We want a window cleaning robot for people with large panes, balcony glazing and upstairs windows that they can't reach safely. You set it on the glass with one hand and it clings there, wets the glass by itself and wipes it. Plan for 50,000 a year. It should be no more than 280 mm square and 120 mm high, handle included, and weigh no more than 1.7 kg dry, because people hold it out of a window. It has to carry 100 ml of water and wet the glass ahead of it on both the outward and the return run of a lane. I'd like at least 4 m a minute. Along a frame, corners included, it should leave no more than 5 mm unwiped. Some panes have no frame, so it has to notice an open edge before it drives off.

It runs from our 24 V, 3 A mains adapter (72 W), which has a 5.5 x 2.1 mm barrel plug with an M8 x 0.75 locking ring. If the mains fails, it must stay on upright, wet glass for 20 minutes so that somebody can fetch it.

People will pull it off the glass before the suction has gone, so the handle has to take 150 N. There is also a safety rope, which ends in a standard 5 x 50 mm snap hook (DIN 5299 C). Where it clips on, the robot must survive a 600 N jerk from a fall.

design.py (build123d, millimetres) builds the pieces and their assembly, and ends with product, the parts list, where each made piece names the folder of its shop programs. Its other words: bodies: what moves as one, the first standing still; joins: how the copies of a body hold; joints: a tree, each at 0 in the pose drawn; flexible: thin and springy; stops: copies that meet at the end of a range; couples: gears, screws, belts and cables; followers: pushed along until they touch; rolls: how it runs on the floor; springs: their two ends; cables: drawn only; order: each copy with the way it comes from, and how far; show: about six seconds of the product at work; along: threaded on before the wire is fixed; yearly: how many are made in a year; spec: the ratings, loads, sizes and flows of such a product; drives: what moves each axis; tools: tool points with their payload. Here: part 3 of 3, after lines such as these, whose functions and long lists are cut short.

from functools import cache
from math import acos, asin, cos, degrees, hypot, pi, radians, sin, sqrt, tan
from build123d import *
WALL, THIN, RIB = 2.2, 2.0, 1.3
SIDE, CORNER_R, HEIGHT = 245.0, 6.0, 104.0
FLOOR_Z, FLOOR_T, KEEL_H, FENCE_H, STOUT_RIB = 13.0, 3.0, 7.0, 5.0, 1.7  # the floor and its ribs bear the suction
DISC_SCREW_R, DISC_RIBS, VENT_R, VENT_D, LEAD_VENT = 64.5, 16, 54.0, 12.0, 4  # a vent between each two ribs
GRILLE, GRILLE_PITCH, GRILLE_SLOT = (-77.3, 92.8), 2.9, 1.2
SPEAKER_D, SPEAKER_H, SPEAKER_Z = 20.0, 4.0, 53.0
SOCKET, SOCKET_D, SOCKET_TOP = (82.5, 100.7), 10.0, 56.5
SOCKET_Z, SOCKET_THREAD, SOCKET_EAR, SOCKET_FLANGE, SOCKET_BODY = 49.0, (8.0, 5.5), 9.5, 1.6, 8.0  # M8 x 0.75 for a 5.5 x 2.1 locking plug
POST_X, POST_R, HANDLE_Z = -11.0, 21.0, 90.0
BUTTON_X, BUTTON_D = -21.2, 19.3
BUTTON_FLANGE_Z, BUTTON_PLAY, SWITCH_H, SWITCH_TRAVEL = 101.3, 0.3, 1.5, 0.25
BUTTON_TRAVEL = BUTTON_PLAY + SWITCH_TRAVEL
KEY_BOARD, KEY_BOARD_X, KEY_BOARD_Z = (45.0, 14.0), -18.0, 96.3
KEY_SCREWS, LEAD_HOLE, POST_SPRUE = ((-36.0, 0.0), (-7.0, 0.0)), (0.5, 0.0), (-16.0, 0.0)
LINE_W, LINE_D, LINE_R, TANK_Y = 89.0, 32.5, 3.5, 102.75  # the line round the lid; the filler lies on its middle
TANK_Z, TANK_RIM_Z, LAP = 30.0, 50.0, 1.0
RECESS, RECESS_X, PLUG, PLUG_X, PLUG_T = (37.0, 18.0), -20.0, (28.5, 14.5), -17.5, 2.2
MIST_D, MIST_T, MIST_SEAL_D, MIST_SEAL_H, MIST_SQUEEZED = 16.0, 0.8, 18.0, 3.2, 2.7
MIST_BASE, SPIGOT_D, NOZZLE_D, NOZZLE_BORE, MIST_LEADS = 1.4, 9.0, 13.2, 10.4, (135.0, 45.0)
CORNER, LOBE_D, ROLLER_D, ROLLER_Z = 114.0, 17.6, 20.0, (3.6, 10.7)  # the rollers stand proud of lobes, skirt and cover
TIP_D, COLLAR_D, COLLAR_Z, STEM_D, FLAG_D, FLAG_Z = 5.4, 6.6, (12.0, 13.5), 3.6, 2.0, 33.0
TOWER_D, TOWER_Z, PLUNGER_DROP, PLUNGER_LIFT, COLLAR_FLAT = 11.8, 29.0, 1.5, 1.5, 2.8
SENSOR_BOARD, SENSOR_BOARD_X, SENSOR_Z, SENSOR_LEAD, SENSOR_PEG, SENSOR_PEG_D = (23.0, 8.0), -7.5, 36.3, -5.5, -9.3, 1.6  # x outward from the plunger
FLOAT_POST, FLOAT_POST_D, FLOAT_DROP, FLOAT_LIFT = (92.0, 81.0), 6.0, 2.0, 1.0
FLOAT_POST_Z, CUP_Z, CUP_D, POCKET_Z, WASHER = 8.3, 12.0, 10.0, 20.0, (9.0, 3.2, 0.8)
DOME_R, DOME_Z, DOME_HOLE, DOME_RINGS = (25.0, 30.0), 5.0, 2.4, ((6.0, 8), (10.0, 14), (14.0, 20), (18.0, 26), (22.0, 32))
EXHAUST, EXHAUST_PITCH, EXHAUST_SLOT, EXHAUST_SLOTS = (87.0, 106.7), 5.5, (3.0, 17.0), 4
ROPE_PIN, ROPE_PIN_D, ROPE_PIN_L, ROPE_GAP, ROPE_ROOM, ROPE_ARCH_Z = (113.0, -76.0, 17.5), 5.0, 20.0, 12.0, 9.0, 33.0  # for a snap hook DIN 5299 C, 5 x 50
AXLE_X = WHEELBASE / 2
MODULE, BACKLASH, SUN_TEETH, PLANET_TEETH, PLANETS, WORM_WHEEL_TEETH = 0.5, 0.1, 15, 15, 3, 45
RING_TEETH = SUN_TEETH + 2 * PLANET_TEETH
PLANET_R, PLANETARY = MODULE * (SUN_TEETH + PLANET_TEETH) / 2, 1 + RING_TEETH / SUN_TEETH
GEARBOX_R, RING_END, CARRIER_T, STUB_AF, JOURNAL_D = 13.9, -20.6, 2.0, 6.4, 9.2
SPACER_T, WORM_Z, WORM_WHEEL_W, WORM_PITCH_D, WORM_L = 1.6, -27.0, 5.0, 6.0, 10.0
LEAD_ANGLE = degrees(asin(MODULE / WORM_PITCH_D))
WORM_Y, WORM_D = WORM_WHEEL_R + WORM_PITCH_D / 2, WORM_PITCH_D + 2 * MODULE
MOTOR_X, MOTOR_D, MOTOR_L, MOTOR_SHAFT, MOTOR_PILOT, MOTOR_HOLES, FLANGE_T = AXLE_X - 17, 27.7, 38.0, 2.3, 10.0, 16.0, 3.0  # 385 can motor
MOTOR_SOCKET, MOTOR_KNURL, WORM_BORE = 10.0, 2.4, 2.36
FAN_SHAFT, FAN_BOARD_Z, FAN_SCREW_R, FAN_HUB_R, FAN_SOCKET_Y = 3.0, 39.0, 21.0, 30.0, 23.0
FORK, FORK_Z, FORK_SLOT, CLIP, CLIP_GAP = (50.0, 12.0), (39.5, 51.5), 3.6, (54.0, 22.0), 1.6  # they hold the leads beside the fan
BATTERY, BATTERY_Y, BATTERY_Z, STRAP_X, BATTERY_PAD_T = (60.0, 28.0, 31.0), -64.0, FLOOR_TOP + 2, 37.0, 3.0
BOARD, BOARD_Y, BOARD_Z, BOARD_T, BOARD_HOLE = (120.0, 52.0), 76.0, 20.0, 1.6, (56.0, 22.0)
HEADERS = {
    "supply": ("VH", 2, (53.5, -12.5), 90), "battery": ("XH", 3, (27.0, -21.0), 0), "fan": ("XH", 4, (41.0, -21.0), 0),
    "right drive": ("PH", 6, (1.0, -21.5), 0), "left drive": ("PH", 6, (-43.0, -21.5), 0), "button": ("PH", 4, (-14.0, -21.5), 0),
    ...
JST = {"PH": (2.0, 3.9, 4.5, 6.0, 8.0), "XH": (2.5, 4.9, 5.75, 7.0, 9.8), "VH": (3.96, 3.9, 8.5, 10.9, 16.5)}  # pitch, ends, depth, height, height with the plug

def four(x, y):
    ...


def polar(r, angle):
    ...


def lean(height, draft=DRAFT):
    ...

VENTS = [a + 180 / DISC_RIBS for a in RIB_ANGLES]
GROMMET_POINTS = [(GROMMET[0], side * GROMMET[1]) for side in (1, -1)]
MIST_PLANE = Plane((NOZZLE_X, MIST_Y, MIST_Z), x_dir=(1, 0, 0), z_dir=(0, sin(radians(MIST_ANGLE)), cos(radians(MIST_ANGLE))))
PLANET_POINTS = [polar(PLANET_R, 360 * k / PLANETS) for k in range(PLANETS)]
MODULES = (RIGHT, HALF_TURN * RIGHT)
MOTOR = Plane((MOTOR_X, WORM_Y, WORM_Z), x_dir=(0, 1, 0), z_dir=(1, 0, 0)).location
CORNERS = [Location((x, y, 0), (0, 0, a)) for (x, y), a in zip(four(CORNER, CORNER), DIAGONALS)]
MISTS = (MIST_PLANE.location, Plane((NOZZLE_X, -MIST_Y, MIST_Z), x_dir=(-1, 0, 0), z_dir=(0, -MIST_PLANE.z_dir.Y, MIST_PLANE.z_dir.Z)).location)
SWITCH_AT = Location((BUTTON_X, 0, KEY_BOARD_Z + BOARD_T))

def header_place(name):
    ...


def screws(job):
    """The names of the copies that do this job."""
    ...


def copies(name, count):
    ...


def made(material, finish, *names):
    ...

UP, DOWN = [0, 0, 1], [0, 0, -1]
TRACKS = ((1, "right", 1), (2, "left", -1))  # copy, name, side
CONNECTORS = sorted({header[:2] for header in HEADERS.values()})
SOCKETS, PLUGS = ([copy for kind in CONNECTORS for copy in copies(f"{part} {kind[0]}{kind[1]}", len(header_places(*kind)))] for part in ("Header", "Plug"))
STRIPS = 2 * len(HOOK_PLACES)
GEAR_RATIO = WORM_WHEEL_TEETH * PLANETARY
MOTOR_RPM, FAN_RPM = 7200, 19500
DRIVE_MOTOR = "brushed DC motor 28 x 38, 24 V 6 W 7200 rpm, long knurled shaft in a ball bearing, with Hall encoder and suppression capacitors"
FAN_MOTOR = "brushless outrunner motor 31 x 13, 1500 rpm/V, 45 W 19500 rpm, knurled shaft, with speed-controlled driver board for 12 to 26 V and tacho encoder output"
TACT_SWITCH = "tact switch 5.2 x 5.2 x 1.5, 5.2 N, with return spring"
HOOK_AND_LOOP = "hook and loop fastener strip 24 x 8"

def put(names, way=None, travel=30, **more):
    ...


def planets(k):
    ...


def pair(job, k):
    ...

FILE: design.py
def module_steps(k, name, s):
    out, inward = (s, 0, 0), (-s, 0, 0)
    motor = [put([f"Drive motor-{k}", f"Drive rotor-{k}"]), put(f"Worm-{k}", (0, s, 0), 20)]
    cover = [put(f"Gear cover-{k}"), {"group": f"{name} motor", "steps": motor}, put(f"@{name} motor", (0, -s, 0), 35), put(pair("motors", k), (0, s, 0), 45)]
    carrier = [put(f"Planet carrier-{k}"), put(planets(k), inward, 12), put(f"Spacer-{k}", inward, 8)]
    belt = [put(f"Track cord-{k}"), put(f"Track belt-{k}", in_place="poured")]  # the rubber is moulded over its cord
    along_teeth = [[-s * WORM_WHEEL_W, s * lean(WORM_WHEEL_W, LEAD_ANGLE), 0], [-s * 30, 0, 0]]
    # The gear side is closed first, each wheel turning freely into mesh; the shafts and the track follow from the other side
    steps = [put(f"Inner shell-{k}"), {"group": f"{name} carrier", "steps": carrier}, put(f"@{name} carrier", inward), put(f"Worm wheel-{k}", inward, 20),
             {"group": f"{name} gear cover", "steps": cover}, put(f"@{name} gear cover", path=along_teeth), put(pair("gear covers", k), inward, 10),
             put(f"Main shaft-{k}", out, 55), put(f"Idler shaft-{k}", out, 20), put(f"Drive wheel-{k}", out),
             {"group": f"{name} belt", "steps": belt}, put(f"@{name} belt", out),
             put(f"Idler-{k}", out), put(f"Outer shell-{k}", out), put(pair("shells", k), out, 22)]
    return [{"group": f"{name} module", "steps": steps}, put(f"@{name} module", UP, 50)]


def corner_steps(k):
    steps = [put(f"Corner holder-{k}"), put(f"Corner roller-{k}", UP), put(f"Plunger-{k}", UP), put(f"Plunger spring-{k}", UP)]
    return [{"group": f"corner {k}", "steps": steps}, put(f"@corner {k}", DOWN, 35)]


def sensor_steps(k):
    return [{"group": f"sensor {k}", "steps": [put(f"Sensor board-{k}"), put(f"Edge sensor-{k}", DOWN, 5)]}, put(f"@sensor {k}", UP, 10)]

def tank_steps(k, name, s):
    out = (0, s * MIST_PLANE.z_dir.Y, MIST_PLANE.z_dir.Z)
    disc = [put(f"Atomizer seal-{k}"), put(f"Atomizer-{k}", out, 5)]
    steps = [put(f"{name} tank-1"), put(f"Atomizer holder-{k}", out, 15), put(f"{name} tank lid-1", UP),  # both welds come before the piezo disc
             {"group": f"{name} atomizer", "steps": disc}, put(f"@{name} atomizer", out, 25), put(f"Nozzle-{k}", out, 25), put(pair("nozzles", k), out, 10),
             put(f"Fill plug-{k}", UP, 12)]
    return [{"group": f"{name} tank", "steps": steps}, put(f"@{name} tank", UP, 55)]


fan_steps = [put("Fan carrier-1"), put(["Fan stator-1", "Fan rotor-1"], UP, 35), put(screws("fan motor"), UP, 10),
             {"group": "impeller", "steps": [put("Impeller bush-1"), put("Impeller-1", DOWN, 10), put("Impeller shroud-1", DOWN, 10)]},
             put("@impeller", DOWN, 15)]  # moulded over its bush, welded, balanced to grade G6.3 and pressed on
handle_steps = [put("Handle shell-1"), {"group": "key", "steps": [put("Button board-1"), put(["Switch-1", "Switch stem-1"], UP, 5)]}, put("@key", UP, 10),
                put(screws("button board"), UP, 10), put(copies("Button foam", 2), UP, 12), put("Power button-1", UP, 10),
                put("Handle rim-1", UP, 10), put("Handle cap-1", UP, 15),
                put(screws("handle"), DOWN, 15), put("Disc-1", DOWN, 15), put(screws("post"), DOWN, 40)]
cover_steps = [put("Top cover-1"), put("Speaker-1", DOWN, 40), put("DC socket-1", DOWN, 40), put(screws("socket"), DOWN, 35),
               put(copies("Grommet", 2), UP, 40),
               *tank_steps(1, "Rear", 1), *tank_steps(2, "Front", -1), put(screws("tanks"), DOWN, 20), put("Disc ring-1", UP, 10),
               {"group": "handle", "steps": handle_steps}, put("@handle", UP, 15), put(screws("disc"), DOWN, 15), put("Fan rim ring-1", DOWN, 10)]
pad_steps = [put("Pad-1"), *[put([f"Loop strip-{k}", f"Hook strip-{k}"], UP, 5) for k in range(1, STRIPS + 1)]]

bodies = {"frame": ["Chassis-1"], "fan": ["Fan rotor-1", "Impeller bush-1", "Impeller-1", "Impeller shroud-1"], "button": ["Power button-1"], "switch": ["Switch stem-1"],
          "pad plate": ["Pad plate-1", "Pad-1", *copies("Hook strip", STRIPS), *copies("Loop strip", STRIPS)]}
joints = [{"name": "fan", "type": "hinge", "on": "frame", "moves": "fan", "at": [0, 0, FAN_BOARD_Z], "axis": DOWN},
          {"name": "button", "type": "slide", "on": "frame", "moves": "button", "at": [BUTTON_X, 0, HEIGHT - 2], "axis": DOWN,
           "range": [0, BUTTON_TRAVEL], "holds_by": ["Power button-1", "Button foam-1"]},
          {"name": "switch", "type": "slide", "on": "frame", "moves": "switch", "at": list(SWITCH_AT.position), "axis": DOWN, "range": [0, SWITCH_TRAVEL]},
          {"name": "pad float", "type": "slide", "on": "frame", "moves": "pad plate", "at": [0, 0, CUP_Z], "axis": UP,
           "range": [-FLOAT_DROP, FLOAT_LIFT], "holds_by": "load", "lifted": True}]
stops = [{"joint": "button", "at": 0, "between": ["Power button-1", "Handle cap-1"]},
         {"joint": "button", "at": BUTTON_TRAVEL, "between": ["Power button-1", "Switch stem-1"]},
         {"joint": "switch", "at": SWITCH_TRAVEL, "between": ["Switch stem-1", "Switch-1"]},
         {"joint": "pad float", "at": -FLOAT_DROP, "between": ["Pad plate-1", "Washer-1"]},
         {"joint": "pad float", "at": FLOAT_LIFT, "between": ["Pad plate-1", "Chassis-1"]}]
springs = [{"copy": f"Plate spring-{k}", "from": ["frame", [x, y, POCKET_Z]], "to": ["pad plate", [x, y, CUP_Z]]}
           for k, (x, y) in enumerate(four(*FLOAT_POST), 1)]
couples, drives = [], [{"joint": "fan", "by": ["Fan stator-1", "Fan rotor-1"], "rated": 0.017, "peak": 0.03, "speed": FAN_RPM * 6}]
for k, name, s in TRACKS:
    hinge = lambda joint, on, point, axis=(-1, 0, 0): {"name": joint, "type": "hinge", "on": on, "moves": joint,
                                                       "at": list((MODULES[k - 1] * Location(point)).position), "axis": list(axis)}
    track, idler, sun, motor = (f"{name} {part}" for part in ("track", "idler", "worm wheel", "motor"))
    bodies |= {track: [f"Drive wheel-{k}", f"Planet carrier-{k}", f"Spacer-{k}"], idler: [f"Idler-{k}"], sun: [f"Worm wheel-{k}"], motor: [f"Drive rotor-{k}", f"Worm-{k}"]}
    joints += [hinge(track, "frame", (AXLE_X, 0, 0)), hinge(idler, "frame", (-AXLE_X, 0, 0)), hinge(sun, "frame", (AXLE_X, 0, WORM_Z)),
               hinge(motor, "frame", (AXLE_X, WORM_Y, WORM_Z), (0, -1, 0))]
    for planet, (x, y) in zip(planets(k), PLANET_POINTS):
        joint = f"{name} planet {planet[-1]}"
        bodies[joint] = [planet]
        joints.append(hinge(joint, track, (AXLE_X + x, y, RING_END + 3)))
        couples.append({"follows": joint, "drive": track, "ratio": -RING_TEETH / PLANET_TEETH, "between": [planet, f"Inner shell-{k}"], "planet": True})
    couples += [{"follows": sun, "drive": track, "ratio": PLANETARY, "between": [f"Worm wheel-{k}", planets(k)[0]], "planet": True},
                {"follows": motor, "drive": sun, "ratio": WORM_WHEEL_TEETH, "between": [f"Worm-{k}", f"Worm wheel-{k}"]},
                {"follows": idler, "drive": track, "between": [f"Idler-{k}", f"Drive wheel-{k}"], "belt": f"Track belt-{k}"}]
    drives.append({"joint": track, "by": [f"Drive motor-{k}", f"Drive rotor-{k}"], "rated": 0.3, "peak": 0.72, "speed": MOTOR_RPM * 6 / GEAR_RATIO})
for k, (x, y) in enumerate(four(CORNER, CORNER), 1):
    roller, plunger = f"roller {k}", f"plunger {k}"
    bodies |= {roller: [f"Corner roller-{k}"], plunger: [f"Plunger-{k}"]}
    joints += [{"name": roller, "type": "hinge", "on": "frame", "moves": roller, "at": [x, y, sum(ROLLER_Z) / 2], "axis": UP},
               {"name": plunger, "type": "slide", "on": "frame", "moves": plunger, "at": [x, y, COLLAR_Z[0]], "axis": UP,
                "range": [-PLUNGER_DROP, PLUNGER_LIFT], "holds_by": "load", "lifted": True}]
    stops += [{"joint": plunger, "at": -PLUNGER_DROP, "between": [f"Plunger-{k}", f"Corner holder-{k}"]},
              {"joint": plunger, "at": PLUNGER_LIFT, "between": [f"Plunger-{k}", "Chassis-1"]}]
    springs.append({"copy": f"Plunger spring-{k}", "from": ["frame", [x, y, TOWER_Z - WALL]], "to": [plunger, [x, y, COLLAR_Z[1]]]})


def runs(points):
    """Each corner of a line of points, with the directions before and after it."""
    ways = [(b - a).normalized() for a, b in zip(points, points[1:])]
    return list(zip(points[1:], ways, ways[1:]))


def wire(d, colour, points):
    """One core, straight from corner to corner and bent to four diameters."""
    corners = runs(points)
    through = [(points[0], corners[0][1])]
    for corner, before, after in corners:
        reach = 4 * d * tan(radians(before.get_angle(after) / 2))
        through += [(corner - before * reach, before), (corner + after * reach, after)]
    through.append((points[-1], corners[-1][2]))
    return {"d": d, "finish": f"{colour} rubber", "through": [["frame", [round(v, 2) for v in point], [round(v, 3) for v in way]] for point, way in through]}


def lead(name, d, height, *corners):
    """The cores of a lead: they rise side by side from its plug to a height, and go on as a bundle."""
    series, poles = HEADERS[name][:2]
    top = Plane(header_place(name)).offset(JST[series][4])
    path = [top.origin, Vector(top.origin.X, top.origin.Y, height), *map(Vector, corners)]
    for k in range(poles):
        in_row = top.x_dir * JST[series][0] * (k - (poles - 1) / 2)
        in_bundle = top.x_dir.rotate(Axis.Z, (-1) ** k * 180 * (k + 0.5) / poles) * -d / (2 * sin(pi / poles))
        points = [path[0] + in_row]
        for corner, before, after in runs(path):
            beside, mitre = in_row if len(points) == 1 else in_bundle, after / (1 + before.dot(after))
            points.append(corner + beside - before * beside.dot(mitre))
            in_bundle -= (before + after) * in_bundle.dot(mitre)
        yield wire(d, CORE_COLOURS[k], [*points, path[-1] + in_bundle])


def from_level(z, end):
    """The corner at the height z over or under a lead's end, and that end."""
    return [(*tuple(end)[:2], z), end]


def to_sensor(k):
    return from_level(SENSOR_RUN, (CORNERS[k - 1] * Location((SENSOR_LEAD, 0, SENSOR_Z + BOARD_T))).position)


def to_atomizer(k):
    disc = [(MISTS[k - 1] * Location((*polar(MIST_SEAL_D / 2 + out, MIST_LEADS[k - 1]), MIST_SQUEEZED - 0.5))).position for out in (5.5, -1.2)]
    return [*from_level(FLOOR_RUN, (*GROMMET_POINTS[k - 1], TANK_Z - 0.5)), *disc]


def to_motor(k):
    return [(MODULES[k - 1] * MOTOR * Location((MOTOR_SOCKET, 0, -MOTOR_L - 8 - out))).position for out in (20, 0)]


# The leads run beside the fan at these heights
FLOOR_RUN, SLACK_RUN, LOW_RUN, SENSOR_RUN, MIDDLE_RUN, HIGH_RUN, TOP_RUN, DUCT_RUN = 17.2, 27.0, 41.5, 43.5, 45.0, 50.5, 53.5, 61.0
FAN_RUN = FAN_BOARD_Z + 5
BUTTON_VENT, BUTTON_NOTCH = polar(VENT_R, VENTS[LEAD_VENT]), [Vector(POST_X, 0, DUCT_RUN) + polar(r, VENTS[LEAD_VENT]) for r in (POST_R + 4, POST_R / 2)]
BATTERY_LEAD = Vector(BATTERY[0] / 2, BATTERY_Y + 9, BATTERY_Z + BATTERY[2] / 2)
CORE_COLOURS = ("red", "black", "yellow", "white", "green", "blue")
# Rails, all on the main board:
#   24 V 3 A        from the mains adapter by the DC socket, supply lead (2 cores), 4 A fuse and a MOSFET that blocks wrong polarity and back-feed
#                   at most: fan 1.88 A, tracks 0.90 A at their limit, one atomizer 0.06 A, logic and speaker 0.07 A; the charger waits until the fan stops
#   14.8 V 3 A      from the battery by its lead (3 cores), 3 A fuse, hold switch and diode; it takes over the 24 V rail when the adapter fails
#                   charged at 0.3 A to 16.8 V by a CN3704, which ends the charge and watches the thermistor by itself
#   5 V 0.5 A       step-down converter AP63205, for the amplifier and the next rail
#   3.3 V 0.1 A     regulator AP2112K, for controller, radio, encoders and sensors
# Loads and inputs:
#   fan motor       its own driver holds the set speed; speed and tacho at the controller; fan lead, 4 cores
#                   wound for the battery: 19500 rpm, 3.4 kPa and 105 N on the adapter; 14900 rpm, 2 kPa and 62 N from 20 W on the battery, down to 12 V
#   track motors    a DRV8870 each, limited to 0.45 A; Hall encoders at the controller's interrupt pins; drive leads, 6 cores
#   atomizers       a coil and a MOSFET each, 110 kHz; only the leading one sprays, on level lanes, where its outlet lies low; mist leads, 2 cores
#   edge sensors    each on its own board, pulsed by the controller and read by its ADC; corner leads, 3 cores
#                   a resistor on each shows a broken lead, and each must report an edge at switch-on, while the robot is off the glass
#   speaker         PAM8302 amplifier; speaker lead, 2 cores
#   button, lamps   controller; the button stops the tracks at once, and the fan when it is held; button lead, 4 cores
#   chamber sensor  on the board, with the gyro on the I2C bus; a silicone hose leads to the nipple on the chassis
# The leads to the cover have loops, so that it lifts off far enough to pull their plugs
cables = [
    *lead("supply", 1.8, HIGH_RUN - 2, (68, 86, HIGH_RUN - 2), (68, 86, SLACK_RUN), *from_level(SLACK_RUN, (*SOCKET, SOCKET_Z - SOCKET_FLANGE - SOCKET_BODY))),
    *lead("battery", 1.4, LOW_RUN, (FORK[0], 38, LOW_RUN), (FORK[0], -28, LOW_RUN), (FORK[0], BATTERY_LEAD.Y, BATTERY_LEAD.Z), BATTERY_LEAD),
    *lead("fan", 1.4, HIGH_RUN - 2.5, (26, 66, HIGH_RUN - 2.5), (0, 66, HIGH_RUN - 2.5), (0, 46, HIGH_RUN - 2.5), (0, 32, FAN_RUN), (0, FAN_SOCKET_Y, FAN_RUN)),
    *lead("right drive", 0.9, LOW_RUN - 2.5, (22, 46, LOW_RUN), (FORK[0], 28, HIGH_RUN - 1.5), (FORK[0], -43, HIGH_RUN - 1.5), *to_motor(1)),
    *lead("left drive", 0.9, MIDDLE_RUN, *to_motor(2)),
    *lead("corner 1", 0.8, SENSOR_RUN, (80, 82, SENSOR_RUN), *to_sensor(1)),
    *lead("corner 2", 0.8, SENSOR_RUN, (-85, 85, SENSOR_RUN), *to_sensor(2)),
    *lead("corner 3", 0.8, LOW_RUN - 4.5, (-52, 30, LOW_RUN - 4.5), (-FORK[0], 16, LOW_RUN), (-FORK[0], -74, LOW_RUN), (-86, -86, SENSOR_RUN), *to_sensor(3)),
    *lead("corner 4", 0.8, MIDDLE_RUN, (FORK[0], 34, MIDDLE_RUN), (FORK[0], -74, MIDDLE_RUN), (86, -86, SENSOR_RUN), *to_sensor(4)),
    *lead("rear mist", 0.8, HIGH_RUN, (56, 112, HIGH_RUN), (56, 112, FLOOR_RUN), *to_atomizer(1)),
    *lead("front mist", 0.8, TOP_RUN, (CLIP[0], 40, TOP_RUN), (CLIP[0], -60, TOP_RUN), (CLIP[0], -76, FLOOR_RUN), *to_atomizer(2)),
    *lead("speaker", 0.9, MIDDLE_RUN + 2, (-92, 78, MIDDLE_RUN + 2), (-92, 78, SLACK_RUN), *from_level(SLACK_RUN, (*GRILLE, SPEAKER_Z - SPEAKER_H))),
    *lead("button", 0.8, LOW_RUN - 3.5, (-40, 74, LOW_RUN - 3.5), (BUTTON_VENT[0], 76, HIGH_RUN - 2), *from_level(HIGH_RUN - 2, (*BUTTON_VENT, DUCT_RUN)),
          *BUTTON_NOTCH, *from_level(DUCT_RUN, (*LEAD_HOLE, KEY_BOARD_Z))),
]
# The mains adapter, the safety rope and the remote control are left out
product = {
    "name": "Window cleaning robot with two tracks, suction fan and twin spray",
    "yearly": 50000,
    "pieces": {
        **made("ABS", "white plastic", "Chassis", "Top cover", "Pad plate", "Atomizer holder", "Nozzle", "Battery strap"),
        **made("PC-ABS", "white plastic", "Disc", "Handle shell", "Handle cap"),
        **made("ABS", "chrome", "Disc ring", "Handle rim", "Power button"),
        **made("ABS", "#46545f plastic", "Rear tank", "Front tank", "Rear tank lid", "Front tank lid"),
        **made("silicone", "#5a7fb0 rubber", "Fill plug"),
        **made("silicone", "white rubber", "Atomizer seal"),
        **made("acetal (POM)", "grey plastic", "Inner shell", "Outer shell", "Gear cover", "Drive wheel", "Idler"),
        **made("acetal (POM)", "white plastic", "Worm wheel", "Planet carrier", "Corner holder"),
        **made("PA6", "white plastic", "Planet", "Spacer", "Corner roller"),
        **made("PA6", "black plastic", "Plunger"),
        **made("brass C360", "brass", "Worm", "Impeller bush"),
        **made("rubber NR", "dark grey rubber", "Track belt"),
        **made("PA6-GF30", "black plastic", "Fan housing", "Impeller", "Impeller shroud"),
        **made("PA6-GF30", "#d8c25a plastic", "Fan carrier"),
        **made("foam", "black rubber", "Fan gasket", "Fan rim ring", "Battery pad", "Button foam"),
        **made("foam", "#b3202c rubber", "Chamber seal"),  # soft semi-closed EPDM, 3 kPa at its squeeze
        **made("fabric", "dark grey fabric", "Pad"),
        **made("stainless steel 304", "stainless steel", "Plunger spring", "Plate spring"),
        **made("FR4", "green plastic", "Main board", "Button board", "Sensor board"),
        "Drive motor": {"bought": DRIVE_MOTOR, "finish": "zinc steel", "material": "steel", "grams": 78,
                        "threads": [{"male": False, "d": 2.5, "pitch": 0.45, "from": [0, y, 0], "to": [0, y, -4.5]}
                                    for y in (MOTOR_HOLES / 2, -MOTOR_HOLES / 2)]},
        "Drive rotor": {"bought": DRIVE_MOTOR, "finish": "black plastic", "material": "steel", "grams": 4},
        "Fan stator": {"bought": FAN_MOTOR, "finish": "green plastic", "material": "steel", "grams": 52},
        "Fan rotor": {"bought": FAN_MOTOR, "finish": "zinc steel", "material": "steel", "grams": 30},
        "Battery": {"bought": "lithium polymer battery pack 14.8 V 0.7 Ah 10.4 Wh, 10 C, with protection and balancing board and thermistor",
                    "finish": "blue plastic", "grams": 84},
        "Track cord": {"bought": "polyester tension cord 0.8, dipped for rubber", "finish": "white fabric", "material": "fabric", "grams": 2.5},
        "Grommet": {"bought": "rubber grommet for a hole of 8 in a wall of 2, bore 2", "finish": "black rubber", "material": "rubber EPDM", "grams": 0.4},
        "Atomizer": {"bought": "ultrasonic mesh atomizer disc 16 mm, 110 kHz 1.5 W", "finish": "stainless steel", "material": "stainless steel 316",
                     "grams": 1},
        "Edge sensor": {"bought": "slotted optical sensor (photo interrupter) GP1S094HCZ0F", "finish": "black plastic", "grams": 0.1},
        "Pressure sensor": {"bought": "pressure sensor XGZP6859D, -40 kPa, 3.3 V", "finish": "black plastic", "grams": 0.4},
        "Pressure hose": {"bought": "silicone hose 3 x 5", "finish": "white rubber", "material": "silicone", "flexible": True, "grams": 1},
        "Speaker": {"bought": "speaker 20 x 4, 8 ohm 1 W, with adhesive ring", "finish": "black plastic", "grams": 3},
        "Switch": {"bought": TACT_SWITCH, "finish": "stainless steel", "grams": 0.1},
        "Switch stem": {"bought": TACT_SWITCH, "finish": "brass", "grams": 0.02},
        "Hook strip": {"bought": HOOK_AND_LOOP, "finish": "dark grey plastic", "material": "PA6", "grams": 0.12},
        "Loop strip": {"bought": HOOK_AND_LOOP, "finish": "dark grey fabric", "material": "fabric", "grams": 0.1},
        **{f"{part} {series}{poles}": {"bought": f"JST {series} connector, {poles} poles, header and crimped plug", "finish": "white plastic",
                                       "material": "PA6", "grams": 0.04 * poles * JST[series][0]}
           for series, poles in CONNECTORS for part in ("Header", "Plug")},
        "DC socket": {"bought": "DC socket 5.5 x 2.1, 5 A, flange mounting, with M8 x 0.75 nose for a locking plug", "finish": "black plastic", "grams": 3},
        **{name: {"bought": f"ISO2338 {size}", "finish": "stainless steel", "material": "stainless steel 304"}
           for name, size in (("Main shaft", "3x50"), ("Idler shaft", "3x28"), ("Rope pin", "5x20"))},
        "Washer": {"bought": "large washer ISO 7093, 3.2 x 9 x 0.8", "finish": "zinc steel", "material": "steel", "grams": 0.35},
        "Screw": {"bought": "TAPPING 2.9x9.5"},
        "Long screw": {"bought": "TAPPING 2.9x13"},
        "Small screw": {"bought": "TAPPING 2.2x6.5"},
        "Motor screw": {"bought": "ISO7045 M2.5x6 with thread lock"},
    },
    "bodies": bodies,
    # Welds are ultrasonic, each with its ridge drawn into the face that it melts into; glue is the adhesive that foam, tape and speaker are sold with
    "joins": [
        ["Rear tank lid-1", "Rear tank-1", "weld"], ["Front tank lid-1", "Front tank-1", "weld"], ["Impeller shroud-1", "Impeller-1", "weld"],
        ["Fill plug-1", "Rear tank lid-1", "press"], ["Fill plug-2", "Front tank lid-1", "press"],  # a bead keeps each in; pulled out to fill
        ["Impeller-1", "Impeller bush-1", "overmould"], ["Track belt-1", "Track cord-1", "overmould"], ["Track belt-2", "Track cord-2", "overmould"],
        *[[f"{part}-{k}", other, "press"] for k in (1, 2) for part, other in (("Spacer", f"Planet carrier-{k}"), ("Grommet", "Top cover-1"))],
        ["Impeller bush-1", "Fan rotor-1", "press"], ["Worm-1", "Drive rotor-1", "press"], ["Worm-2", "Drive rotor-2", "press"],
        ["Speaker-1", "Top cover-1", "glue"], ["Chamber seal-1", "Chassis-1", "glue"], ["Fan gasket-1", "Chassis-1", "glue"],
        ["Battery pad-1", "Chassis-1", "glue"],
        ["Atomizer holder-1", "Rear tank-1", "weld"], ["Atomizer holder-2", "Front tank-1", "weld"],
        ["Fan rim ring-1", "Top cover-1", "glue"], *[[foam, "Handle shell-1", "glue"] for foam in copies("Button foam", 2)],
        *[[f"Edge sensor-{k}", f"Sensor board-{k}", "solder"] for k in range(1, 5)],
        ["Switch-1", "Button board-1", "solder"], *[[part, "Main board-1", "solder"] for part in (*SOCKETS, "Pressure sensor-1")],
        ["Pressure hose-1", "Pressure sensor-1", "press"], ["Pressure hose-1", "Chassis-1", "press"],
        *[[strip, "Pad plate-1", "glue"] for strip in copies("Hook strip", STRIPS)],
        *[[strip, "Pad-1", "sew"] for strip in copies("Loop strip", STRIPS)],
    ],
    "joints": joints,
    "stops": stops,
    "couples": couples,
    "followers": [{"joint": "switch", "between": ["Switch stem-1", "Power button-1"], "toward": -1}],
    "springs": springs,
    "drives": drives,
    "tools": [{"on": f"{name} tank-1", "at": [0, s * TANK_Y, TANK_Z + THIN], "payload_kg": 0.05} for name, s in (("Rear", 1), ("Front", -1))],
    # The belts run on the glass, not their wheels; it steers by their difference in speed, and works upright, held by its suction
    "rolls": {"along": [0, 1, 0], "wheels": [["right track", "Drive wheel-1"], ["left track", "Drive wheel-2"]]},
    "cables": cables,
    "order": [
        put("Chassis-1"),
        *[step for k in range(1, 5) for step in corner_steps(k)], put(screws("holders"), DOWN, 22),
        *[step for k in range(1, 5) for step in sensor_steps(k)], put(screws("sensors"), UP, 12),
        put(["Rope pin-1", "Fan gasket-1", "Battery pad-1"], UP), put("Fan housing-1", UP), {"group": "fan", "steps": fan_steps}, put("@fan", UP),
        put(screws("fan"), UP, 15),
        *module_steps(*TRACKS[0]), *module_steps(*TRACKS[1]), put(screws("lugs"), UP, 12),
        {"group": "board", "steps": [put("Main board-1"), put([*SOCKETS, "Pressure sensor-1"], UP, 5)]}, put("@board", UP), put(screws("board"), UP, 10),
        put("Battery-1", UP), put("Battery strap-1", UP, 10), put(screws("strap"), UP, 12), put(PLUGS, UP, 12), put("Pressure hose-1", UP, 10),
        # Of those plugs, the ones on the cover's leads (socket, atomizers, speaker, button) go in as the cover is lowered
        {"group": "cover", "steps": cover_steps}, put("@cover", UP, 50), put(screws("cover"), DOWN, 48),
        put("Chamber seal-1", DOWN, 15), put(copies("Plate spring", 4), DOWN, 15), put("Pad plate-1", DOWN, 15), put(copies("Washer", 4), DOWN, 8),
        put(screws("plate"), DOWN, 16),
        {"group": "pad", "steps": pad_steps}, put("@pad", DOWN, 10),
    ],
    "show": [
        {"move": {"button": BUTTON_TRAVEL}, "seconds": 0.4},
        {"move": {"button": 0, "fan": 720}, "light": True, "seconds": 0.6},
        {"move": {"roll": 200, "fan": 4320}, "seconds": 2.5, "steady": True},
        {"move": {"roll": 0, "fan": 7920}, "seconds": 2.5, "steady": True},
    ],
    # The watts are the adapter's; on the battery only the fan runs, and slower. The loads: pulling it off the glass, and a fall into the rope
    "spec": {"size": [SIDE, SIDE, HEIGHT], "grams": 1520, "volts": 24, "watts": 72, "run_hours": 0.33,
             "loads": [{"on": "Handle shell-1", "newtons": 150, "way": UP, "at": [40, 0, HANDLE_Z]},
                       {"on": "Rope pin-1", "newtons": 600, "way": [1, 0, 0], "at": list(ROPE_PIN)}],
             "flows": [{"of": "air", "in": [0, 0, DOME_Z - 2], "out": [EXHAUST[0] + EXHAUST_PITCH / 2, EXHAUST[1], FLOOR_Z + 1], "bore": 2},
                       *[{"of": "water", "in": [PLUG_X, s * TANK_Y, TANK_RIM_Z - 4], "out": list((mist * Location((0, 0, -MIST_BASE))).position),
                          "bore": 4} for mist, s in zip(MISTS, (1, -1))]]},
}
